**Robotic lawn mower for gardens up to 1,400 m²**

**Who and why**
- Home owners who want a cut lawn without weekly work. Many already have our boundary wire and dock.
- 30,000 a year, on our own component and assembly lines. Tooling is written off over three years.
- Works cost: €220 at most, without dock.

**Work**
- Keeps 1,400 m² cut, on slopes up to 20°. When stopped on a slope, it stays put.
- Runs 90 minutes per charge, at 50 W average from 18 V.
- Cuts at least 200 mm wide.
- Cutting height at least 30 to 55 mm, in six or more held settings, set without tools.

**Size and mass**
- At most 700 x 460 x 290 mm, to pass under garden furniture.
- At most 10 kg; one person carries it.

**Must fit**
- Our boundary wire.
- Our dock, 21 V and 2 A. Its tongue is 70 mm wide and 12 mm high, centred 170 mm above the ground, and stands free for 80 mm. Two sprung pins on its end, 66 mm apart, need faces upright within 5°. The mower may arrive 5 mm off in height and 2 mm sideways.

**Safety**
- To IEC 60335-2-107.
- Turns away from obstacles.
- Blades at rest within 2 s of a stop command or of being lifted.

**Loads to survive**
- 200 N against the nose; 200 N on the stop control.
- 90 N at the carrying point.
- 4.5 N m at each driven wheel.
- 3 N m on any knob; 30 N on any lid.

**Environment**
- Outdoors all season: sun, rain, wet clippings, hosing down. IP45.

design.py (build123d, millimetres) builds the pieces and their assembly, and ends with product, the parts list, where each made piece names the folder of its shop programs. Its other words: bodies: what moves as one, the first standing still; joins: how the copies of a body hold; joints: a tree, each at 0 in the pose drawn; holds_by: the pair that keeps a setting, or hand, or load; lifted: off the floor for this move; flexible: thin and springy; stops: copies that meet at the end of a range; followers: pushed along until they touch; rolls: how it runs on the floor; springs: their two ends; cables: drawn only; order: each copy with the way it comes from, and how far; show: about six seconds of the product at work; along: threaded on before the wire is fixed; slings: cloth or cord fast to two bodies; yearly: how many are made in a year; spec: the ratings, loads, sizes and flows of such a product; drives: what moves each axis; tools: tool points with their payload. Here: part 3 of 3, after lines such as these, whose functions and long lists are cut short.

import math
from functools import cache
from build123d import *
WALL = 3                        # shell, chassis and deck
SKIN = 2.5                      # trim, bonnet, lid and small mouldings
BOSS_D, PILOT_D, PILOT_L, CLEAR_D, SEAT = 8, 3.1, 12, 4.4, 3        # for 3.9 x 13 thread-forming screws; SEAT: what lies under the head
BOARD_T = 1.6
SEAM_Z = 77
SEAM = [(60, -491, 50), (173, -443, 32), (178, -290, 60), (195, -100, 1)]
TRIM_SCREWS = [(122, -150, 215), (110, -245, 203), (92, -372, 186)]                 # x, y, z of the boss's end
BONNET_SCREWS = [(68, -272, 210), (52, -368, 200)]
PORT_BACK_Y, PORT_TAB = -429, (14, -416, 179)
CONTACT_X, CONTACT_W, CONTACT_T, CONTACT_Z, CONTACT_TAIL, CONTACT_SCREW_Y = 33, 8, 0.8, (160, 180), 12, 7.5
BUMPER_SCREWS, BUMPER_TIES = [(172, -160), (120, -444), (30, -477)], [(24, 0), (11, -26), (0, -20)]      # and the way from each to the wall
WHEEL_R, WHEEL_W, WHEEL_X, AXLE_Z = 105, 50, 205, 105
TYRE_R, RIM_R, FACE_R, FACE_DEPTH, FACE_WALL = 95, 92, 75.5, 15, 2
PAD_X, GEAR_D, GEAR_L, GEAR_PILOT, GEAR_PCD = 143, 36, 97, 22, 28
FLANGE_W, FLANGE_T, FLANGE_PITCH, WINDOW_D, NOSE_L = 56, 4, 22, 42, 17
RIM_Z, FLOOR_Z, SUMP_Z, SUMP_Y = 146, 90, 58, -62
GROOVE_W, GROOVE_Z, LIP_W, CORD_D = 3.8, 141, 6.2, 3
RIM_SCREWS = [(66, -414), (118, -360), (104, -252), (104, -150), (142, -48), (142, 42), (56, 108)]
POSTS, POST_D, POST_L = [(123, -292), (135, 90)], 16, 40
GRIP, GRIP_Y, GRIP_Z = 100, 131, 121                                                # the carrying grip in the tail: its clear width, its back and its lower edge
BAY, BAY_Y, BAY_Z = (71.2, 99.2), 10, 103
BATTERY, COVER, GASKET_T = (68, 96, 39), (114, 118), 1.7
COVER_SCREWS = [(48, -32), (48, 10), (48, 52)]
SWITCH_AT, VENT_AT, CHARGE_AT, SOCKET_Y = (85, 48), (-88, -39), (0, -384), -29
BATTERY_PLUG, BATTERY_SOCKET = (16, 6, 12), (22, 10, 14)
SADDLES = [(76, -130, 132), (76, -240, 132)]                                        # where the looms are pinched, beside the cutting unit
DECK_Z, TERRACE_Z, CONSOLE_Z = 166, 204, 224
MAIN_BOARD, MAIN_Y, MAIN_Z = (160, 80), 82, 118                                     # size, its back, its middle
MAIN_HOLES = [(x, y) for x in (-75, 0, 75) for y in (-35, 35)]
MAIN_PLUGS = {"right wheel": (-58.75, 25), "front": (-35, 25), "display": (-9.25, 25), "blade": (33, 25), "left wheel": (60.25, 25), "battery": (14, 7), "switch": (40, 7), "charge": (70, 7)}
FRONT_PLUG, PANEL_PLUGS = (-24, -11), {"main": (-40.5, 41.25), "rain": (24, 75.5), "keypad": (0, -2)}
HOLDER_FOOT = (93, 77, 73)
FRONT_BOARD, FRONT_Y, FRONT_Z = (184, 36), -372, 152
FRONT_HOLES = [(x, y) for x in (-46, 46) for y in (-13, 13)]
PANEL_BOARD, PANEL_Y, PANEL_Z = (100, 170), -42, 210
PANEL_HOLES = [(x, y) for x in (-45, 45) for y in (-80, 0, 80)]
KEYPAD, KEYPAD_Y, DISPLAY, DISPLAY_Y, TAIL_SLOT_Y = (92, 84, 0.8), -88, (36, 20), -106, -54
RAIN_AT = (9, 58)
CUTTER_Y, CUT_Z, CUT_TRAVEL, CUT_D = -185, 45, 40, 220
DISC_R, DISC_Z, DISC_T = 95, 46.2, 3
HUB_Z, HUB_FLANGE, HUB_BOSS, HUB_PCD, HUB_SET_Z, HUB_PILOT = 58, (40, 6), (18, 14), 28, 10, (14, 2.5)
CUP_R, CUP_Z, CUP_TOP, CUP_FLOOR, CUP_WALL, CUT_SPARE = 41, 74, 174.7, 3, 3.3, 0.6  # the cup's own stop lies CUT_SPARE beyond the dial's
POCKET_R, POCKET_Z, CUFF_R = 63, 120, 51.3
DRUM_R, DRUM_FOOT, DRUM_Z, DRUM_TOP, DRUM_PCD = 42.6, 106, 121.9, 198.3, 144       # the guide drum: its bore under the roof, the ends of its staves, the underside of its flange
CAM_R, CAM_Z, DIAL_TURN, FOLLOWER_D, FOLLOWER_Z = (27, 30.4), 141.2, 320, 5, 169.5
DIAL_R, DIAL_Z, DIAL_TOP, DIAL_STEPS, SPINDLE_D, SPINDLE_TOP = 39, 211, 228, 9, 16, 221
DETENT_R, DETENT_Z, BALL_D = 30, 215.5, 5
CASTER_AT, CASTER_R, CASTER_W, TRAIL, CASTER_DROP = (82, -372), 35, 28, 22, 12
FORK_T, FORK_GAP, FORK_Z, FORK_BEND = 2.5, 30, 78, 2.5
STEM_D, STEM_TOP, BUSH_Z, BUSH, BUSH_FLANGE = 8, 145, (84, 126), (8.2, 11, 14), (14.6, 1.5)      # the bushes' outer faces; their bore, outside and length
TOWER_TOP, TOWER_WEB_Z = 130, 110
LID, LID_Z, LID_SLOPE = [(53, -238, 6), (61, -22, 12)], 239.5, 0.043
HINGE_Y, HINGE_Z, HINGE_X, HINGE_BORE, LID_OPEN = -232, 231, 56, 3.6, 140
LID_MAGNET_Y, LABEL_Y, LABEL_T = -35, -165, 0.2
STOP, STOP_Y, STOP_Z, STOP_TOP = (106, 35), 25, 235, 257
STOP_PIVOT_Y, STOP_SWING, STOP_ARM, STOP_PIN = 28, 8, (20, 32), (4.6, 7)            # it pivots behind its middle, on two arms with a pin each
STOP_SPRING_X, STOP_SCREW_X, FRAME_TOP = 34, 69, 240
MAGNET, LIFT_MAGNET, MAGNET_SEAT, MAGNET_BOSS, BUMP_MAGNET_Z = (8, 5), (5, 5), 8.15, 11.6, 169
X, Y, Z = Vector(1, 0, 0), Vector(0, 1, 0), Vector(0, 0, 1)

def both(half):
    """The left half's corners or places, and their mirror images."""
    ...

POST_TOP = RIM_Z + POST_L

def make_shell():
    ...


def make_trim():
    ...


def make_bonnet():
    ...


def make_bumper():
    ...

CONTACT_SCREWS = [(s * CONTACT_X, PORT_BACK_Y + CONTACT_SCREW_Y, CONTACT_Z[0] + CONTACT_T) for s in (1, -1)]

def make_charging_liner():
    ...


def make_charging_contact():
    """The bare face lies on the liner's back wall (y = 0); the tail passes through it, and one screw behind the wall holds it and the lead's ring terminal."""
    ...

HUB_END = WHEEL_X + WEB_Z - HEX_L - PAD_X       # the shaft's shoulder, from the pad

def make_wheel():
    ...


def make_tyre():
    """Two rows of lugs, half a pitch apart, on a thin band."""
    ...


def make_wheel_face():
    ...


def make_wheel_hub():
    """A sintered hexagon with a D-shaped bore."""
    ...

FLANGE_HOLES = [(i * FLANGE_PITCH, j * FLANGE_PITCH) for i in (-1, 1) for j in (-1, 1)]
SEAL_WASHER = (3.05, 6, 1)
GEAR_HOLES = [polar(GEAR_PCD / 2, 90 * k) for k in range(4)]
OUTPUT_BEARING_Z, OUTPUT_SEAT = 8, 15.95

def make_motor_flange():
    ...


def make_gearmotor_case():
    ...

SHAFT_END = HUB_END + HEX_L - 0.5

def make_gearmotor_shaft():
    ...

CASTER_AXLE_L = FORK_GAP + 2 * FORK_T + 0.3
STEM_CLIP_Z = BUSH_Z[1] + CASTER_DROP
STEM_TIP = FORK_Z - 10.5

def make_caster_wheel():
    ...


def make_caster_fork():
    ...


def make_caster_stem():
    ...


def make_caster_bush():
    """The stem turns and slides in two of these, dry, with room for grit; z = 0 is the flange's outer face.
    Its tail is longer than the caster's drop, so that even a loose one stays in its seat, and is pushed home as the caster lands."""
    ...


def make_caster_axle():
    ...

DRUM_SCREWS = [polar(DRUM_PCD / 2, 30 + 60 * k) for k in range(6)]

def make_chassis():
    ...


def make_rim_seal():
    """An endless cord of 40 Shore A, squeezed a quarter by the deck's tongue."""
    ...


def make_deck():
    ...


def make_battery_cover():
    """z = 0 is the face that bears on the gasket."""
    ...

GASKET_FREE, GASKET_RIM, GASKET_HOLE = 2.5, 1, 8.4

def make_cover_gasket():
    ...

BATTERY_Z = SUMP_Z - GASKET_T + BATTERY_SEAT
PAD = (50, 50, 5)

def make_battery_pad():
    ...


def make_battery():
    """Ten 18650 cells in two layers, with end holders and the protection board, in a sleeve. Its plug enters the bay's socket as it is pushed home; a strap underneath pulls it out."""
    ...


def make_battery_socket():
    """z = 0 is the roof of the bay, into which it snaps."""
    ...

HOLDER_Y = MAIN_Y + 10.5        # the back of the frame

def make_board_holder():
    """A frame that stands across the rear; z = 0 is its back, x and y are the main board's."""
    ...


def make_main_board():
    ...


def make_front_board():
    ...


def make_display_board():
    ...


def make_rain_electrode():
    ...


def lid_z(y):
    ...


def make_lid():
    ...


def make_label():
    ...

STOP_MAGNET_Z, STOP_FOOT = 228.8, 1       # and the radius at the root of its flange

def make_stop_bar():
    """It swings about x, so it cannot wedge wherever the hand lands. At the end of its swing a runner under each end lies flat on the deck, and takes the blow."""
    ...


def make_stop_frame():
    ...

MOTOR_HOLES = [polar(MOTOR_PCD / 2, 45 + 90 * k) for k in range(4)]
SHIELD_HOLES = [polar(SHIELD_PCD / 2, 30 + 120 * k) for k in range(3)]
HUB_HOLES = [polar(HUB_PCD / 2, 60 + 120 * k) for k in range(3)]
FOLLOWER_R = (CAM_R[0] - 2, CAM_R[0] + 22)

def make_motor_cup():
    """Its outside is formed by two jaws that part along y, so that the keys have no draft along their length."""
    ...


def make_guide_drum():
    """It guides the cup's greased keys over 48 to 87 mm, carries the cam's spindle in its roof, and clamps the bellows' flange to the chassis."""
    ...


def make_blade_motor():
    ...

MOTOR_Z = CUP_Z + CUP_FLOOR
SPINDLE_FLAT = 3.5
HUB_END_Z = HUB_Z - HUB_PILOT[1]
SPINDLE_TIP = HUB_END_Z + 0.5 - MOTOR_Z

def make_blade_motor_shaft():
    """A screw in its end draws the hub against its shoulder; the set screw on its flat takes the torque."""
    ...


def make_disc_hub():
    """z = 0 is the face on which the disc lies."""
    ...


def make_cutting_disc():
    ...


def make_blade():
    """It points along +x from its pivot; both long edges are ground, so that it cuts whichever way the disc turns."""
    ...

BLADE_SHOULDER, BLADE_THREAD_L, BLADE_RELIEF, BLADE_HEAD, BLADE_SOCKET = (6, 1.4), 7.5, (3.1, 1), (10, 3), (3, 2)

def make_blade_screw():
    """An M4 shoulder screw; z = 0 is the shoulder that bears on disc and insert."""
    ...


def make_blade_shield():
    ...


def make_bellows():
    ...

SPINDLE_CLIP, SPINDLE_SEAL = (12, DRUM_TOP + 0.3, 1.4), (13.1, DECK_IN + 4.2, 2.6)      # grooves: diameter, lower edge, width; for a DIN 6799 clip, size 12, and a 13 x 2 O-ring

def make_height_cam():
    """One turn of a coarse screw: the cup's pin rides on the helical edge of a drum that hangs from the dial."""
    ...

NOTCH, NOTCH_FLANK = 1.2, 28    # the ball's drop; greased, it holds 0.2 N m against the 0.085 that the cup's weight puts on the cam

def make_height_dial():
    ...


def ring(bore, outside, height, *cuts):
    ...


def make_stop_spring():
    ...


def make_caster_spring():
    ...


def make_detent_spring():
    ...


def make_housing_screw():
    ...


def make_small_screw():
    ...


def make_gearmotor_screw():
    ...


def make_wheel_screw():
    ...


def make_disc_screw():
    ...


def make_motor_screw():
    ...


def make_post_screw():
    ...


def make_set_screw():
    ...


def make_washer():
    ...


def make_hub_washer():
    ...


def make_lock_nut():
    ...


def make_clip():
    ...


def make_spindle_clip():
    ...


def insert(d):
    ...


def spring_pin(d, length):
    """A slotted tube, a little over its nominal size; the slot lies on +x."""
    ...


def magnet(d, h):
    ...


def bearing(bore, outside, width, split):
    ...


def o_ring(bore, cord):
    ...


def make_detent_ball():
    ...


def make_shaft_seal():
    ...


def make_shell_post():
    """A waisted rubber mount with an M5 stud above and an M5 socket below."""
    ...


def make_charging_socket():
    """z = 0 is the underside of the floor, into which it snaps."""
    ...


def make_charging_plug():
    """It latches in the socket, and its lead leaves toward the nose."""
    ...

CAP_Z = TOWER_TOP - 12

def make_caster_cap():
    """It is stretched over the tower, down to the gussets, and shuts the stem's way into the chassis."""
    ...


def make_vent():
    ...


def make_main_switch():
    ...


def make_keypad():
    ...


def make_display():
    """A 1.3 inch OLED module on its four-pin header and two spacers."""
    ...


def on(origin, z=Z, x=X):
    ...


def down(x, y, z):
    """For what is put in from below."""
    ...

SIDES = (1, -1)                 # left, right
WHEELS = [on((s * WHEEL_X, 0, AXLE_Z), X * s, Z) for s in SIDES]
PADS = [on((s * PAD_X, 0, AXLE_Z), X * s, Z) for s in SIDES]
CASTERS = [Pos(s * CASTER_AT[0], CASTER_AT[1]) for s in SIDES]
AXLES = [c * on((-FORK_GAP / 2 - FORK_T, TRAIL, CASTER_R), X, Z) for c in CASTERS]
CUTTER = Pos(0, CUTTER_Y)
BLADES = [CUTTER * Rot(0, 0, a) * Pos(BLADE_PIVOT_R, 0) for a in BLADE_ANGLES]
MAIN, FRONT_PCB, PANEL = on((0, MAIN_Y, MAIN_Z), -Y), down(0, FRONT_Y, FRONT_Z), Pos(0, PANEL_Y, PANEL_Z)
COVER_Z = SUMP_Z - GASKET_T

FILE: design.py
HOUSING_SCREWS = {
    "flange": [p * Pos(x, y, FLANGE_T) for p in PADS for x, y in FLANGE_HOLES],
    "shield": [CUTTER * down(x, y, CUP_Z - SKIN) for x, y in SHIELD_HOLES],
    "drum": [CUTTER * Pos(x, y, DRUM_Z + WALL) for x, y in DRUM_SCREWS],
    "holder": [Pos(x, y, z + SEAT) for x, y, z in both([HOLDER_FOOT])],
    "frame": [Pos(s * STOP_SCREW_X, STOP_Y, CONSOLE_Z + SEAT) for s in SIDES],
    "rim": [Pos(x, y, RIM_Z + SEAT) for x, y in both(RIM_SCREWS)],
    "dial": [CUTTER * Pos(0, 0, SPINDLE_TOP + SKIN)],
    "cover": [down(x, y, COVER_Z - SEAT) for x, y in both(COVER_SCREWS)],
    "trim": [down(x, y, z - WALL) for x, y, z in both(TRIM_SCREWS)],
    "bonnet": [down(x, y, z - WALL) for x, y, z in both(BONNET_SCREWS)],
    "liner": [down(x, y, z - SEAT) for x, y, z in both([PORT_TAB])],
    "bumper": [down(x, y, SEAM_Z - SEAT) for x, y in both(BUMPER_SCREWS)]}
SMALL_SCREWS = {
    "main": [MAIN * Pos(x, y, BOARD_T) for x, y in MAIN_HOLES],
    "front": [FRONT_PCB * Pos(x, y, BOARD_T) for x, y in FRONT_HOLES],
    "panel": [PANEL * down(x, y, 0) for x, y in PANEL_HOLES],
    "contact": [down(x, y, z - CONTACT_T) for x, y, z in CONTACT_SCREWS]}

if __name__ == "__main__":
    wheel, tyre, face, hub, flange = make_wheel(), make_tyre(), make_wheel_face(), make_wheel_hub(), make_motor_flange()
    gear_case, gear_shaft, gear_screw, wheel_screw, washer = make_gearmotor_case(), make_gearmotor_shaft(), make_gearmotor_screw(), make_wheel_screw(), make_washer()
    (output_inner, output_outer), bush, caster_spring = bearing(8, 16, 5, 10.6), make_caster_bush(), make_caster_spring()
    shaft_seal, flange_ring, seal_washer, clip, lock_nut = make_shaft_seal(), o_ring(43, 2), ring(*SEAL_WASHER), make_clip(), make_lock_nut()
    caster_wheel, fork, stem, axle, caster_cap = make_caster_wheel(), make_caster_fork(), make_caster_stem(), make_caster_axle(), make_caster_cap()
    blade, blade_screw, blade_insert, motor_screw, disc_screw = make_blade(), make_blade_screw(), insert(4), make_motor_screw(), make_disc_screw()
    post, post_insert, post_screw, housing_screw, small_screw = make_shell_post(), insert(5), make_post_screw(), make_housing_screw(), make_small_screw()
    contact, electrode, stop_spring, hinge_pin, sensor_magnet, lift_magnet = make_charging_contact(), make_rain_electrode(), make_stop_spring(), spring_pin(3, 12), magnet(*MAGNET), magnet(*LIFT_MAGNET)
    assembly = Compound(children=[
        Location() * make_chassis(),  # Chassis-1
        Location() * make_deck(),  # Deck-1
        Pos(0, 0, GROOVE_Z + CORD_D / 2 - 0.2) * make_rim_seal(),  # Rim seal-1
        Location() * make_shell(),  # Shell-1
        Location() * make_trim(),  # Trim-1
        Location() * make_bonnet(),  # Bonnet-1
        Location() * make_bumper(),  # Bumper-1
        Location() * make_charging_liner(),  # Charging liner-1
        *[Pos(s * CONTACT_X, PORT_BACK_Y, CONTACT_Z[0]) * contact for s in SIDES],  # Charging contact
        *[Pos(x, y, RIM_Z) * post for x, y in both(POSTS)],  # Shell post
        *[down(x, y, POST_TOP) * post_insert for x, y in both(POSTS)],  # Post insert
        *[down(x, y, RIM_Z - SEAT) * post_screw for x, y in both(POSTS)],  # Post screw
        *[p * wheel for p in WHEELS],  # Wheel
        *[p * tyre for p in WHEELS],  # Tyre
        *[p * face for p in WHEELS],  # Wheel face
        *[p * Pos(0, 0, HUB_END) * hub for p in PADS],  # Wheel hub
        *[p * Pos(0, 0, -FACE_DEPTH) * washer for p in WHEELS],  # Wheel washer
        *[p * Pos(0, 0, 0.8 - FACE_DEPTH) * wheel_screw for p in WHEELS],  # Wheel screw
        *[p * flange for p in PADS],  # Motor flange
        *[p * gear_case for p in PADS],  # Gearmotor
        *[p * gear_shaft for p in PADS],  # Gearmotor shaft
        *[p * Pos(x, y, FLANGE_T) * seal_washer for p in PADS for x, y in GEAR_HOLES],  # Sealing washer
        *[p * Pos(x, y, FLANGE_T + SEAL_WASHER[2]) * gear_screw for p in PADS for x, y in GEAR_HOLES],  # Gearmotor screw
        *[p * Pos(0, 0, OUTPUT_BEARING_Z) * output_outer for p in PADS],  # Output bearing
        *[p * Pos(0, 0, OUTPUT_BEARING_Z) * output_inner for p in PADS],  # Output bearing inner ring
        *[p * Pos(0, 0, OUTPUT_BEARING_Z + 5) * shaft_seal for p in PADS],  # Shaft seal
        *[p * Pos(0, 0, 0.75) * flange_ring for p in PADS],  # Flange O-ring
        *[c * fork for c in CASTERS],  # Caster fork
        *[c * stem for c in CASTERS],  # Caster stem
        *[c * down(0, 0, FORK_Z - FORK_T) * lock_nut for c in CASTERS],  # Caster nut
        *[c * Pos(0, 0, STEM_TOP - LIFT_MAGNET[1]) * lift_magnet for c in CASTERS],  # Lift magnet
        *[c * p * bush for c in CASTERS for p in (Pos(0, 0, BUSH_Z[0]), down(0, 0, BUSH_Z[1]))],  # Caster bush
        *[c * Pos(0, 0, FORK_Z) * caster_spring for c in CASTERS],  # Caster spring
        *[c * Pos(0, 0, STEM_CLIP_Z) * Rot(0, 0, -90) * clip for c in CASTERS],  # Stem clip
        *[c * Pos(0, 0, CAP_Z) * caster_cap for c in CASTERS],  # Caster cap
        *[a * axle for a in AXLES],  # Caster axle
        *[a * Pos(0, 0, CASTER_AXLE_L) * clip for a in AXLES],  # Axle clip
        *[a * Pos(0, 0, FORK_T + FORK_GAP / 2) * caster_wheel for a in AXLES],  # Caster wheel
        CUTTER * make_motor_cup(),  # Motor cup-1
        CUTTER * on((0, -FOLLOWER_R[1], FOLLOWER_Z), Y, Z) * spring_pin(FOLLOWER_D, FOLLOWER_R[1] - FOLLOWER_R[0]),  # Follower pin-1
        CUTTER * Pos(0, 0, MOTOR_Z - 0.57) * o_ring(48, 1.5),  # Motor O-ring-1
        CUTTER * Pos(0, 0, MOTOR_Z) * make_blade_motor(),  # Blade motor-1
        CUTTER * Pos(0, 0, MOTOR_Z) * make_blade_motor_shaft(),  # Blade motor shaft-1
        *[CUTTER * down(x, y, CUP_Z) * motor_screw for x, y in MOTOR_HOLES],  # Motor screw
        CUTTER * make_bellows(),  # Bellows-1
        CUTTER * make_guide_drum(),  # Guide drum-1
        CUTTER * make_blade_shield(),  # Blade shield-1
        CUTTER * Pos(0, 0, HUB_Z) * make_disc_hub(),  # Disc hub-1
        CUTTER * on((SPINDLE_FLAT + 5, 0, HUB_Z + HUB_SET_Z), X, Z) * make_set_screw(),  # Set screw-1
        CUTTER * down(0, 0, HUB_END_Z) * make_hub_washer(),  # Hub washer-1
        CUTTER * down(0, 0, HUB_END_Z - 1) * disc_screw,  # Hub screw-1
        CUTTER * make_cutting_disc(),  # Cutting disc-1
        *[CUTTER * down(x, y, HUB_Z - DISC_T) * disc_screw for x, y in HUB_HOLES],  # Disc screw
        *[b * down(0, 0, DISC_Z) * blade_insert for b in BLADES],  # Blade insert
        *[b * down(0, 0, DISC_Z) * blade_screw for b in BLADES],  # Blade screw
        *[b * Pos(0, 0, CUT_Z) * blade for b in BLADES],  # Blade
        CUTTER * make_height_cam(),  # Height cam-1
        CUTTER * make_height_dial(),  # Height dial-1
        CUTTER * Pos(0, 0, SPINDLE_CLIP[1] + 0.1) * make_spindle_clip(),  # Spindle clip-1
        CUTTER * Pos(0, 0, SPINDLE_SEAL[1] + SPINDLE_SEAL[2] / 2) * o_ring(13, 2),  # Dial O-ring-1
        CUTTER * Pos(0, DETENT_R, TERRACE_Z) * make_detent_spring(),  # Detent spring-1
        CUTTER * Pos(0, DETENT_R, DETENT_Z) * make_detent_ball(),  # Detent ball-1
        Pos(0, BAY_Y, BATTERY_Z) * make_battery(),  # Battery-1
        Pos(0, SOCKET_Y, BAY_Z) * make_battery_socket(),  # Battery socket-1
        Pos(0, BAY_Y + 10, BAY_Z - PAD[2]) * make_battery_pad(),  # Battery pad-1
        Pos(0, BAY_Y, COVER_Z) * make_battery_cover(),  # Battery cover-1
        Pos(0, BAY_Y, COVER_Z - (GASKET_FREE - GASKET_T) / 2) * make_cover_gasket(),  # Cover gasket-1
        down(*SWITCH_AT, SUMP_Z) * make_main_switch(),  # Main switch-1
        Pos(*VENT_AT, SUMP_Z + WALL) * make_vent(),  # Vent-1
        Pos(*CHARGE_AT, FLOOR_Z) * make_charging_socket(),  # Charging socket-1
        Pos(*CHARGE_AT, FLOOR_Z) * make_charging_plug(),  # Charging plug-1
        on((0, HOLDER_Y, MAIN_Z), -Y) * make_board_holder(),  # Board holder-1
        MAIN * make_main_board(),  # Main board-1
        FRONT_PCB * make_front_board(),  # Front board-1
        PANEL * make_display_board(),  # Display board-1
        Pos(0, DISPLAY_Y, PANEL_Z + BOARD_T) * make_display(),  # Display-1
        Pos(0, KEYPAD_Y, CONSOLE_Z) * make_keypad(),  # Keypad-1
        *[Pos(x, y, CONSOLE_Z) * electrode for x, y in both([RAIN_AT])],  # Rain electrode
        Pos(0, LID_MAGNET_Y, CONSOLE_Z) * washer,  # Lid keeper-1
        Location() * make_lid(),  # Lid-1
        on((0, LABEL_Y, lid_z(LABEL_Y)), (0, -LID_SLOPE, 1)) * make_label(),  # Label-1
        *[on((s * (HINGE_X - 8), HINGE_Y, HINGE_Z), X * s, Z) * hinge_pin for s in SIDES],  # Hinge pin
        Pos(0, STOP_Y) * make_stop_bar(),  # Stop bar-1
        Pos(0, STOP_Y) * make_stop_frame(),  # Stop frame-1
        *[Pos(s * STOP_SPRING_X, STOP_Y, CONSOLE_Z) * stop_spring for s in SIDES],  # Stop spring
        *[Pos(0, y, z) * sensor_magnet for y, z in ((FRONT_Y, BUMP_MAGNET_Z), (STOP_Y, STOP_MAGNET_Z), (LID_MAGNET_Y, CONSOLE_Z + 1))],  # Magnet
        *[p * housing_screw for places in HOUSING_SCREWS.values() for p in places],  # Housing screw
        *[p * small_screw for places in SMALL_SCREWS.values() for p in places],  # Small screw
    ])


# ---------------------------------------------------------------- the product

def copies(name, *numbers):
    return [f"{name}-{n}" for n in numbers]


def each(name, count):
    return copies(name, *range(1, count + 1))


def numbered(name, table):
    """The copies' names for each use in a table of screws."""
    names = iter(each(name, sum(map(len, table.values()))))
    return {use: [next(names) for _ in places] for use, places in table.items()}


def made(name, material, finish, **more):
    return {name: {"folder": name.lower().replace(" ", "_"), "material": material, "finish": finish, **more}}


def thread(d, pitch, a, b, male=False):
    return {"male": male, "d": d, "pitch": pitch, "from": list(a), "to": list(b)}


def put(names, way=None, travel=30, **more):
    step = {"put": [names] if isinstance(names, str) else list(names), **more}
    return {**step, "from": list(way), "travel": travel} if way else step


def group(name, steps, way, travel):
    return [{"group": name, "steps": steps}, put("@" + name, way, travel)]


def hinge(name, base, at, axis, **more):
    return {"name": name, "type": "hinge", "on": base, "moves": name, "at": list(at), "axis": list(axis), **more}


def slide(name, at, low, high):
    return {"name": name, "type": "slide", "on": "frame", "moves": name, "at": list(at), "axis": [0, 0, 1], "range": [low, high]}


def cable(d, colour, *points):
    """Points (x, y, z) on the frame, or (body, x, y, z); the cable runs smoothly through them."""
    places = [(p[0], Vector(*p[1:])) if isinstance(p[0], str) else ("frame", Vector(*p)) for p in points]
    ways = [(places[min(k + 1, len(places) - 1)][1] - p).normalized() + (p - places[max(k - 1, 0)][1]).normalized() if 0 < k < len(places) - 1 else places[k or 1][1] - places[(k or 1) - 1][1] for k, (_, p) in enumerate(places)]
    return {"d": d, "finish": colour + " rubber", "through": [[body, list(p), list(w.normalized())] for (body, p), w in zip(places, ways)]}


def from_main(plug):
    """A cable's first two points: in its socket on the main board, and straight out of it."""
    x, y = MAIN_PLUGS[plug]
    return [(x, MAIN_Y - BOARD_T - out, MAIN_Z + y) for out in (0.5, 16)]


def through_saddles(side):
    return [(side * x, y + dy, z) for x, y, z in SADDLES for dy in (8, -8)]


HS, SS = numbered("Housing screw", HOUSING_SCREWS), numbered("Small screw", SMALL_SCREWS)
NAMES = ("left", "right")
BODY_GREY, BLACK, ORANGE, RED = "#333436 plastic", "#1b1b1c plastic", "#ff5a1e plastic", "#c8201c plastic"
GEARMOTOR = "brushless DC gear motor 36 mm, three planet stages 139:1, 18 V 1 A (2.5 A peak), 2.45 N m at 35 rpm, with driver (5 V logic supply; its brake input shorts the windings) and Hall sensors"
BLADE_MOTOR = "brushless motor 57 mm, 18 V 60 W, 0.15 N m at 3000 rpm, with driver (4.5 A limit; 5 V logic supply; direction input; it shorts the windings unless its run input is high), Hall sensors and sealed ball bearings"
UP, DOWN = (0, 0, 1), (0, 0, -1)


def drive_steps(n, s):
    # A sleeve backs the bearing's inner ring while the shaft goes in. The seal follows, greased, over a fitting cone that covers the shaft's flat
    out, back = (s, 0, 0), (-s, 0, 0)
    return [*group(f"drive {n}", [put(f"Motor flange-{n}"), put([f"Output bearing-{n}", f"Output bearing inner ring-{n}"], out),
                                  put([f"Gearmotor-{n}", f"Gearmotor shaft-{n}"], back, 50), *(put(copies(name, *range(4 * n - 3, 4 * n + 1)), out) for name in ("Sealing washer", "Gearmotor screw")),
                                  put(f"Shaft seal-{n}", out, 40), put(f"Flange O-ring-{n}", back, 110)], out, 110),
            put(HS["flange"][4 * n - 4:4 * n], out)]


def caster_steps(n):
    return [put(f"Caster bush-{2 * n - 1}", DOWN), put(f"Caster bush-{2 * n}", UP),
            *group(f"caster {n}", [put(f"Caster stem-{n}"), put(f"Lift magnet-{n}", UP), put(f"Caster fork-{n}", DOWN), put(f"Caster nut-{n}", DOWN, 60), put(f"Caster wheel-{n}", DOWN, 60),
                                   put(f"Caster axle-{n}", (-1, 0, 0), 45), put(f"Axle clip-{n}", DOWN, 15), put(f"Caster spring-{n}", UP, 75)], DOWN, 75),
            {"put": [f"Stem clip-{n}"], "path": [[0, 16, 0], [0, 0, 30]]}, put(f"Caster cap-{n}", UP, 40)]


def wheel_steps(n, s):
    out = (s, 0, 0)
    return [put(f"Wheel hub-{n}", out), *group(f"wheel {n}", [put(f"Wheel-{n}"), put(f"Tyre-{n}", in_place="poured")], out, 60), put(f"Wheel washer-{n}", out), put(f"Wheel screw-{n}", out, 40), put(f"Wheel face-{n}", out)]


product = {
    "name": "Robotic lawn mower",
    "yearly": 30000,
    "pieces": {
        **made("Shell", "ASA", BODY_GREY), **made("Trim", "ASA", ORANGE), **made("Bonnet", "ASA", "#4a4b4e plastic"), **made("Bumper", "PP", BODY_GREY),
        **made("Charging liner", "PC-ABS V0", "#252527 plastic"), **made("Charging contact", "brass C260", "nickel"),
        **made("Chassis", "PP-GF30", BLACK), **made("Deck", "PC-ABS", "#2a2a2c plastic"), **made("Rim seal", "rubber EPDM", "black rubber"),
        **made("Wheel", "PP-GF30", "#262627 plastic"), **made("Tyre", "TPE", "#262627 plastic"), **made("Wheel face", "ASA", ORANGE),
        **made("Wheel hub", "sintered stainless steel", "stainless steel"), **made("Motor flange", "PA6-GF30", BLACK),
        **made("Caster fork", "stainless steel 304", "stainless steel"), **made("Caster wheel", "PA6", BLACK), **made("Caster axle", "stainless steel 304", "stainless steel"),
        **made("Caster stem", "stainless steel 304", "stainless steel", threads=[thread(6, 1, (0, 0, STEM_TIP), (0, 0, FORK_Z - 1.5), True)]),
        **made("Caster bush", "acetal (POM)", BLACK), **made("Caster spring", "stainless steel 304", "stainless steel"), **made("Guide drum", "acetal (POM)", BLACK),
        **made("Motor cup", "PP-GF30", BLACK), **made("Bellows", "rubber EPDM", "black rubber"), **made("Blade shield", "PP", BLACK),

        **made("Disc hub", "aluminium 6061-T6", "aluminium"), **made("Cutting disc", "PA6-GF30", BLACK), **made("Blade", "stainless steel 420", "stainless steel"),
        **made("Blade screw", "bolt steel 23MnB4", "zinc steel", threads=[thread(4, 0.7, (0, 0, -BLADE_THREAD_L), (0, 0, -BLADE_RELIEF[1]), True)]),
        **made("Height cam", "acetal (POM)", "white plastic"), **made("Height dial", "ASA", RED), **made("Detent spring", "stainless steel 304", "stainless steel"),
        **made("Battery cover", "PP-GF30", BLACK), **made("Cover gasket", "foam", "black foam"), **made("Battery pad", "foam", "dark grey foam"),
        **made("Board holder", "PC-ABS V0", "grey plastic"), **made("Main board", "FR4", "green"), **made("Front board", "FR4", "green"), **made("Display board", "FR4", "green"),
        **made("Rain electrode", "stainless steel 316", "stainless steel"), **made("Lid", "PC", "clear"), **made("Label", "PET", "#241818 plastic"),
        **made("Stop bar", "ASA", RED), **made("Stop frame", "ASA", BLACK), **made("Stop spring", "stainless steel 304", "stainless steel"),
        "Gearmotor": {"bought": GEARMOTOR, "finish": "zinc steel", "material": "steel", "grams": 505, "threads": [thread(3, 0.5, (x, y, 0), (x, y, -8)) for x, y in GEAR_HOLES]},
        "Gearmotor shaft": {"bought": GEARMOTOR, "finish": "stainless steel", "material": "stainless steel", "grams": 20, "threads": [thread(4, 0.7, (0, 0, SHAFT_END), (0, 0, SHAFT_END - 14))]},
        "Blade motor": {"bought": BLADE_MOTOR, "finish": "zinc steel", "material": "steel", "grams": 450, "threads": [thread(4, 0.7, (x, y, 0), (x, y, 7)) for x, y in MOTOR_HOLES]},
        "Blade motor shaft": {"bought": BLADE_MOTOR, "finish": "stainless steel", "material": "stainless steel", "grams": 32, "threads": [thread(4, 0.7, (0, 0, SPINDLE_TIP), (0, 0, SPINDLE_TIP + 9))]},
        "Battery": {"bought": "lithium-ion battery pack 5S2P 18650, 18 V 4.4 Ah, with protection board, thermistor, fixed three-pole plug and pull strap", "finish": "blue plastic", "material": "PVC", "grams": 560},
        "Battery socket": {"bought": "snap-in panel socket for blind mating, three poles, keyed, 15 A, with lead", "finish": "black plastic", "material": "PA6", "grams": 5},
        "Charging socket": {"bought": "sealed snap-in panel socket 14 mm, two poles, keyed, 5 A, IP67, with panel gasket and lead", "finish": "black plastic", "material": "PA6", "grams": 4},
        "Charging plug": {"bought": "sealed angled plug with latch, two poles, keyed, 5 A, IP67, on a lead with two ring terminals", "finish": "black plastic", "material": "PA6", "grams": 6},
        "Keypad": {"bought": "membrane keypad, six keys, clear display window, self-adhesive, with a flat tail 140 mm long", "finish": "light grey plastic", "material": "PET", "grams": 9},
        "Display": {"bought": "OLED display module 1.3 inch, I2C, 3.3 V 0.1 W", "finish": "black glass", "material": "glass", "grams": 7},
        "Main switch": {"bought": "sealed snap-in rocker switch 19 x 13, 24 V 10 A, IP65, with panel gasket", "finish": "black plastic", "material": "PA6", "grams": 5},
        "Shell post": {"bought": "rubber mount 16 x 40, M5 stud and M5 socket", "finish": "black rubber", "material": "rubber NR", "grams": 16,
                       "threads": [thread(5, 0.8, (0, 0, 0), (0, 0, 11)), thread(5, 0.8, (0, 0, POST_L), (0, 0, POST_L + 7.5), True)]},
        **{name: {"bought": f"slotted spring pin ISO 13337 {size}", "finish": "stainless steel", "material": "stainless steel", "grams": grams, "flexible": True}
           for name, size, grams in (("Follower pin", "5 x 24", 1.3), ("Hinge pin", "3 x 12", 0.25))},
        "Hub washer": {"bought": "large washer ISO 7093 M4, 4.3 x 12 x 1", "finish": "stainless steel", "material": "stainless steel", "grams": 0.8},
        "Sealing washer": {"bought": "nylon sealing washer M3, 3 x 6 x 1", "finish": "white plastic", "material": "PA6", "grams": 0.03},
        "Caster cap": {"bought": "round rubber end cap for a 27 mm tube, 28 deep", "finish": "black rubber", "material": "rubber EPDM", "grams": 5},
        "Shaft seal": {"bought": "radial lip seal 8 x 16 x 4", "finish": "black rubber", "material": "rubber NBR", "grams": 1},
        "Vent": {"bought": "weld-on vent membrane 64 x 30, PP backed, 5 l/min per cm2 at 7 kPa, watertight to 40 kPa", "finish": "white plastic", "material": "PP", "grams": 0.5},
        # The M3 and M4 screws and the set screw carry a thread-locking patch, and the 688 is of the sealed kind
        **{name: {"bought": size} for name, size in {
            "Housing screw": "TAPPING 3.9x13", "Small screw": "TAPPING 2.9x9.5", "Gearmotor screw": "ISO7045 M3x10", "Wheel screw": "ISO7045 M4x16", "Disc screw": "ISO7045 M4x8",
            "Motor screw": "ISO7380 M4x8", "Post screw": "ISO7045 M5x12", "Set screw": "ISO4026 M4x5", "Wheel washer": "ISO7089 M4", "Caster nut": "ISO7040 M6", "Stem clip": "DIN6799 7",
            "Axle clip": "DIN6799 7", "Spindle clip": "DIN6799 12", "Hub screw": "ISO7045 M4x8", "Lid keeper": "ISO7089 M4", "Post insert": "INSERT M5x8", "Blade insert": "INSERT M4x8", "Magnet": "MAGNET 8x5",
            "Lift magnet": "MAGNET 5x5", "Output bearing": "BEARING 688", "Output bearing inner ring": "BEARING 688",
            "Flange O-ring": "ORING 43x2", "Motor O-ring": "ORING 48x1.5", "Dial O-ring": "ORING 13x2", "Detent ball": "BALL 5"}.items()}},
    "bodies": {
        # The shell, with all that is screwed to it, is no rigid part of the frame: when it is bumped it gives 4 mm to any side on its four rubber posts, until its sleeves meet the chassis's collars
        "frame": ["Chassis-1"],
        **{f"{side} wheel": [f"{name}-{n}" for name in ("Wheel", "Tyre", "Wheel face", "Wheel hub", "Wheel washer", "Wheel screw", "Gearmotor shaft", "Output bearing inner ring")] for n, side in enumerate(NAMES, 1)},
        **{f"{side} caster": [f"{name}-{n}" for name in ("Caster fork", "Caster stem", "Caster nut", "Lift magnet", "Stem clip", "Caster axle", "Axle clip")] for n, side in enumerate(NAMES, 1)},
        **{f"{side} caster wheel": [f"Caster wheel-{n}"] for n, side in enumerate(NAMES, 1)},
        "height": ["Motor cup-1", "Motor O-ring-1", "Follower pin-1", "Blade motor-1", "Blade shield-1", *each("Motor screw", 4), *HS["shield"]],
        "disc": ["Cutting disc-1", "Disc hub-1", "Set screw-1", "Hub washer-1", "Hub screw-1", "Blade motor shaft-1", *each("Disc screw", 3), *each("Blade insert", 3), *each("Blade screw", 3)],
        **{f"blade {n}": [f"Blade-{n}"] for n in (1, 2, 3)},
        "dial": ["Height dial-1", "Height cam-1", "Spindle clip-1", "Dial O-ring-1", *HS["dial"]],
        "detent": ["Detent ball-1"],
        "lid": ["Lid-1", "Label-1", "Magnet-3"],
        "stop": ["Stop bar-1", "Magnet-2"]},
    "joins": [
        *([f"{a}-{n}", f"{b}-{n}", how] for n in (1, 2) for a, b, how in (
            ("Tyre", "Wheel", "overmould"), ("Wheel face", "Wheel", "snap"), ("Output bearing", "Motor flange", "press"), ("Output bearing inner ring", "Gearmotor shaft", "press"),
            ("Shaft seal", "Motor flange", "press"), ("Lift magnet", "Caster stem", "glue"))),
        *([name, "Chassis-1", "press"] for name in each("Caster bush", 4) + each("Caster cap", 2)), *([name, "Shell-1", "press"] for name in each("Post insert", 4)),
        *([name, "Cutting disc-1", "press"] for name in each("Blade insert", 3)), *([name, "Deck-1", "press"] for name in each("Hinge pin", 2)), *([name, "Deck-1", "glue"] for name in each("Rain electrode", 2)),
        ["Follower pin-1", "Motor cup-1", "press"], ["Magnet-1", "Shell-1", "glue"], ["Magnet-2", "Stop bar-1", "glue"], ["Magnet-3", "Lid-1", "glue"],
        ["Label-1", "Lid-1", "glue"], ["Keypad-1", "Deck-1", "glue"], ["Display-1", "Display board-1", "solder"], ["Main switch-1", "Chassis-1", "snap"], ["Vent-1", "Chassis-1", "weld"],
        ["Battery socket-1", "Chassis-1", "snap"], ["Charging socket-1", "Chassis-1", "snap"], ["Charging plug-1", "Charging socket-1", "snap"], ["Lid keeper-1", "Deck-1", "glue"], ["Battery pad-1", "Battery-1", "glue"]],
    "joints": [
        *(hinge(f"{side} wheel", "frame", (s * PAD_X, 0, AXLE_Z), X) for s, side in zip(SIDES, NAMES)),
        *({**slide(f"{side} caster", (s * CASTER_AT[0], CASTER_AT[1], BUSH_Z[0]), -CASTER_DROP, 0), "type": "turn-slide", "lifted": True, "holds_by": "load"} for s, side in zip(SIDES, NAMES)),
        *(hinge(f"{side} caster wheel", f"{side} caster", (s * CASTER_AT[0], CASTER_AT[1] + TRAIL, CASTER_R), X) for s, side in zip(SIDES, NAMES)),
        hinge("dial", "frame", (0, CUTTER_Y, DIAL_Z), Z, range=[-DIAL_TURN / 2, DIAL_TURN / 2], holds_by=["Detent ball-1", "Height dial-1"]),
        slide("detent", (0, CUTTER_Y + DETENT_R, DETENT_Z), -NOTCH - 0.2, 0),
        slide("height", (0, CUTTER_Y, POCKET_Z), -CUT_TRAVEL / 2, CUT_TRAVEL / 2 + CUT_SPARE),
        hinge("disc", "height", (0, CUTTER_Y, HUB_Z), Z),
        *(hinge(f"blade {n}", "disc", b.position + Z * CUT_Z, Z) for n, b in enumerate(BLADES, 1)),
        hinge("lid", "frame", (0, HINGE_Y, HINGE_Z), X, range=[0, LID_OPEN], holds_by="hand"),
        hinge("stop", "frame", (0, STOP_Y + STOP_PIVOT_Y, STOP_Z), X, range=[0, STOP_SWING])],
    "stops": [
        *({"joint": "dial", "at": s * DIAL_TURN / 2, "between": ["Height dial-1", "Deck-1"]} for s in SIDES),
        {"joint": "height", "at": CUT_TRAVEL / 2 + CUT_SPARE, "between": ["Motor cup-1", "Guide drum-1"]},
        *({"joint": f"{side} caster.slide", "at": 0, "between": [f"Caster stem-{n}", f"Caster bush-{2 * n - 1}"]} for n, side in enumerate(NAMES, 1)),
        *({"joint": f"{side} caster.slide", "at": -CASTER_DROP, "between": [f"Stem clip-{n}", f"Caster bush-{2 * n}"]} for n, side in enumerate(NAMES, 1)),
        {"joint": "lid", "at": 0, "between": ["Lid-1", "Deck-1"]}, {"joint": "lid", "at": LID_OPEN, "between": ["Label-1", "Bonnet-1"]},
        {"joint": "stop", "at": 0, "between": ["Stop bar-1", "Stop frame-1"]}, {"joint": "stop", "at": STOP_SWING, "between": ["Stop bar-1", "Deck-1"]}],
    "followers": [{"joint": "height", "between": ["Follower pin-1", "Height cam-1"], "toward": -1}, {"joint": "detent", "between": ["Detent ball-1", "Height dial-1"], "toward": 1}],
    "springs": [
        *({"copy": f"Stop spring-{n}", "from": ["frame", [s * STOP_SPRING_X, STOP_Y, CONSOLE_Z]], "to": ["stop", [s * STOP_SPRING_X, STOP_Y, STOP_TOP - SKIN]]} for n, s in enumerate(SIDES, 1)),
        *({"copy": f"Caster spring-{n}", "from": ["frame", [s * CASTER_AT[0], CASTER_AT[1], TOWER_WEB_Z]], "to": [f"{side} caster", [s * CASTER_AT[0], CASTER_AT[1], FORK_Z]]} for n, (s, side) in enumerate(zip(SIDES, NAMES), 1)),
        {"copy": "Detent spring-1", "from": ["frame", [0, CUTTER_Y + DETENT_R, TERRACE_Z]], "to": ["detent", [0, CUTTER_Y + DETENT_R, DETENT_Z - BALL_D / 2]]}],
    "slings": [["Bellows-1", "frame", "height"]],       # a rubber bellows, fast to both; it folds, but is never taut
    "rolls": {"along": [0, -1, 0], "wheels": [[f"{side} {joint}", f"{piece}-{n}"] for joint, piece in (("wheel", "Tyre"), ("caster wheel", "Caster wheel")) for n, side in enumerate(NAMES, 1)]},
    "drives": [
        *({"joint": f"{side} wheel", "by": [f"Gearmotor-{n}", f"Gearmotor shaft-{n}"], "rated": 2.45, "peak": 4.5, "speed": 210} for n, side in enumerate(NAMES, 1)),
        {"joint": "disc", "by": ["Blade motor-1", "Blade motor shaft-1"], "rated": 0.15, "peak": 0.2, "speed": 18000}],
    "tools": [{"on": "Cutting disc-1", "at": [0, CUTTER_Y, CUT_Z], "payload_kg": 0}],
    # Rails, all on the main board
    #   VBAT    18 V (21 V full), 9.5 A peak: battery, its socket in the bay, 10 A fuse, main switch
    #   Charge  21 V 2 A: nose contacts, 3 A fuse, Schottky diode, the controller's switch and a shunt, to the battery's side of the main switch. The controller reads the dock's voltage and the current
    #   VDRIVE  18 V, 9.5 A peak: VBAT through a MOSFET that is on only while both stop latches are set and the controller agrees; the controller reads this rail back
    #   VBLADE  18 V, 3.3 A, 4.5 A peak: VDRIVE through a second MOSFET, on only while both latches are set, at least one caster is on the ground and the controller agrees
    #   5 V 1 A: step-down converter, fed through diodes by VBAT or the dock, so that a flat pack is woken; it also feeds the logic of the three motor drivers. 3.3 V 0.6 A: regulator from 5 V, for controller and radio, tilt sensor, Hall sensors, coil amplifiers and display
    # Loads and inputs
    #   Left and right gearmotor: drivers built in, 1 A, 2.5 A peak, from VDRIVE; 5 V, speed, direction, a brake line each and Hall pulses in the same seven-core cable.
    #   Blade motor: driver built in, 3.3 A, from VBLADE; 5 V, speed, direction, run and Hall pulses in the same seven-core cable, which has a loop for the height's travel.
    #     Run falls with VBLADE; the driver, alive on 5 V, then shorts the windings, and the disc is down to 2% of its speed in two seconds (0.75 s at the current limit, then a time constant of 0.4 s)
    #   Boundary coils, lift sensors, and bump sensors along and across: front board, eight-core cable. Both casters hanging for 0.2 s, lifted or upside down, stop the blades without the controller; it times a single one itself
    #   Stop bar (two channels, each latched until the start key; a missing, weak or reversed magnet also stops), lid sensor, keypad, display and rain electrodes: display board, seven-core cable
    #   The keypad's tail is plugged in while the display board lies beside the deck, and folds above the board. The shell's charging lead is plugged in last, from below
    "cables": [
        cable(5, "red", *from_main("battery"), (10, 30, 133), (3, -4, 143), (0, SOCKET_Y + 6, 136), (0, SOCKET_Y, BAY_Z + BATTERY_PLUG[2] - 2)),
        cable(4, "red", *from_main("switch"), (54, 49, 121), (76, 47, 110), (*SWITCH_AT, 92), (*SWITCH_AT, SUMP_Z + 16)),
        *(cable(5, "yellow", *from_main(f"{side} wheel"), (s * 57, 36, 152), (s * 55, 14, 152), (s * 54, 1, 137), (s * 54, 0, AXLE_Z + GEAR_D / 2 - 1)) for s, side in zip(SIDES, NAMES)),
        cable(5, "blue", *from_main("blade"), (28, 10, 140), (22, -45, 140), (8, -85, 170), ("height", 0, CUTTER_Y + 67, 172), ("height", 0, CUTTER_Y + 47, 169), ("height", 0, CUTTER_Y + 36, 158), ("height", 0, CUTTER_Y + 35, 140),
              ("height", 0, CUTTER_Y + 34.5, 114), ("height", 0, CUTTER_Y + 27, MOTOR_Z + 20)),
        cable(5, "grey", *from_main("front"), (-38, 10, 132), (-70, -70, 131), *through_saddles(-1), (-52, -305, 124), (-28, -342, 120),
              *((FRONT_PLUG[0], FRONT_Y - FRONT_PLUG[1] + aft, FRONT_Z - BOARD_T - out) for aft, out in ((3, 14), (0, 0.5)))),
        cable(5, "grey", *from_main("display"), (-24, 34, 161), (-70, 15, 179), (-70, 3, 207), (-56, PANEL_Y + PANEL_PLUGS["main"][1], 215), (PANEL_PLUGS["main"][0], PANEL_Y + PANEL_PLUGS["main"][1], 213)),
        cable(5, "black", *from_main("charge"), (76, 30, 136), (82, -20, 142), *through_saddles(1), (48, -300, 128), (14, -346, 127), (1, CHARGE_AT[1] + 7, 121), (*CHARGE_AT, FLOOR_Z + 13)),
        cable(5, "black", (0, CHARGE_AT[1] - 21, FLOOR_Z - 11), (0, -417, FLOOR_Z - 9), (0, -432, 102), (0, -428, 128)),
        *(cable(2.4, colour, (0, -428, 128), (x / 4, y - 2, 143), (x * 0.6, y, 155), (x * 0.9, y, z - 1.4)) for (x, y, z), colour in zip(CONTACT_SCREWS, ("red", "black"))),
        *(cable(1.4, "white", (x, y, CONSOLE_Z - 13.5), (x + 2, y - 3, 204), (x / 3 + 18, 49, 207), (x / 7 + PANEL_PLUGS["rain"][0], 45, 214), (x / 7 + PANEL_PLUGS["rain"][0], PANEL_Y + PANEL_PLUGS["rain"][1], 213)) for x, y in both([RAIN_AT])),
        cable(0.4, "white", (0, TAIL_SLOT_Y, CONSOLE_Z), (0, TAIL_SLOT_Y + 0.5, 221), (0, TAIL_SLOT_Y + 4, 219.5), (0, -44, 219.4), (0, 4, 219.4), (0, 10, 219.3), (0, 14, 217), (0, 10, 214.7), (0, 4, 214.6), (0, -30, 214.2), (0, PANEL_Y + PANEL_PLUGS["keypad"][1], 212.5))],
    "order": [
        put("Chassis-1"), put("Main switch-1", DOWN), put("Battery socket-1", DOWN, 70), put("Charging socket-1", DOWN), put("Vent-1", UP, 100),
        *group("cutter", [put("Motor cup-1"), put("Motor O-ring-1", UP, 120), put(["Blade motor-1", "Blade motor shaft-1"], UP, 130), put(each("Motor screw", 4), DOWN), put("Disc hub-1", DOWN), put("Hub washer-1", DOWN), put("Hub screw-1", DOWN),
                          put("Set screw-1", (1, 0, 0), 45), put("Height cam-1", UP, 50), put("Follower pin-1", (0, -1, 0)), put("Guide drum-1", UP, 120), put("Spindle clip-1", (-1, 0, 0), 25),
                          put("Dial O-ring-1", UP), put("Bellows-1", DOWN, 70)], UP, 115),
        put(HS["drum"], UP, 90), put("Blade shield-1", DOWN), put(HS["shield"], DOWN),
        *group("blade disc", [put("Cutting disc-1"), put(each("Blade insert", 3), DOWN), put(each("Blade", 3), DOWN), put(each("Blade screw", 3), DOWN)], DOWN, 30), put(each("Disc screw", 3), DOWN),
        *(step for n, s in enumerate(SIDES, 1) for step in drive_steps(n, s) + caster_steps(n)),
        *group("controller", [put("Board holder-1"), put("Main board-1", (0, -1, 0)), put(SS["main"], (0, -1, 0))], UP, 90), put(HS["holder"], UP, 90),
        put("Rim seal-1", UP),
        *group("top", [put("Deck-1"), put(each("Rain electrode", 2), UP), put("Keypad-1", UP), put("Lid keeper-1", UP), put("Front board-1", DOWN), put(SS["front"], DOWN),
                       *group("panel", [put("Display board-1"), put("Display-1", UP)], DOWN, 80), put(SS["panel"], DOWN, 80), put(each("Stop spring", 2), UP),
                       *group("button", [put("Stop bar-1"), put("Magnet-2", DOWN)], UP, 40), put("Stop frame-1", UP, 40), put(HS["frame"], UP)], UP, 90),
        put(HS["rim"], UP), put("Detent spring-1", UP), put("Detent ball-1", UP), put("Height dial-1", UP), put(HS["dial"], UP),
        *group("flap", [put("Lid-1"), put("Magnet-3", DOWN), put("Label-1", UP)], UP, 40), *(put(f"Hinge pin-{n}", (s, 0, 0), 20) for n, s in enumerate(SIDES, 1)),
        *group("pack", [put("Battery-1"), put("Battery pad-1", UP)], DOWN, 60), put("Cover gasket-1", DOWN), put("Battery cover-1", DOWN), put(HS["cover"], DOWN),
        *(step for n, s in enumerate(SIDES, 1) for step in wheel_steps(n, s)),
        *group("body", [put("Shell-1"), put([*each("Post insert", 4), "Magnet-1"], DOWN, 130), put("Trim-1", UP, 40), put(HS["trim"], DOWN, 150), put("Bonnet-1", UP), put(HS["bonnet"], DOWN, 150),
                        *group("port", [put("Charging liner-1"), put(each("Charging contact", 2), (0, -1, 0), 60), put(SS["contact"], DOWN)], (0, -1, 0), 80), put(HS["liner"], DOWN, 120),
                        put("Bumper-1", DOWN), put(HS["bumper"], DOWN, 60), put(each("Shell post", 4), DOWN, 120)], UP, 250),
        put(each("Post screw", 4), DOWN, 130), put("Charging plug-1", DOWN)],
    "show": [
        {"move": {"lid": LID_OPEN}, "seconds": 0.7}, {"move": {"dial": DIAL_TURN * 3 / 8}, "seconds": 0.9}, {"move": {"lid": 0}, "seconds": 0.6},
        {"move": {"roll": 450, "disc": 2160}, "seconds": 2, "steady": True},
        {"move": {"roll": 250, "disc": 3600, "left caster.turn": 180, "right caster.turn": 180}, "seconds": 1.4},
        {"move": {"stop": STOP_SWING}, "seconds": 0.3}, {"move": {"stop": 0}, "seconds": 0.3}],
    "spec": {"grams": 8850, "volts": 18, "watts": 50, "ip": 45, "run_hours": 1.5,
             "work": [{"drive": "dial", "by": "hand", "out": "height", "travel": CUT_TRAVEL, "newtons": 12}],
             "loads": [*({"joint": f"{side} wheel", "newton_metres": 4.5} for side in NAMES), {"joint": "dial", "newton_metres": 3}, {"joint": "stop", "newtons": 200}, {"joint": "lid", "newtons": 30},
                       {"on": "Chassis-1", "newtons": 90, "way": [0, 0, 1], "at": [0, GRIP_Y - 12, RIM_Z - WALL]},
                       {"on": "Bumper-1", "newtons": 200, "way": [0, 1, 0], "at": [0, SEAM[0][1], SEAM_Z - 6]}]},
}
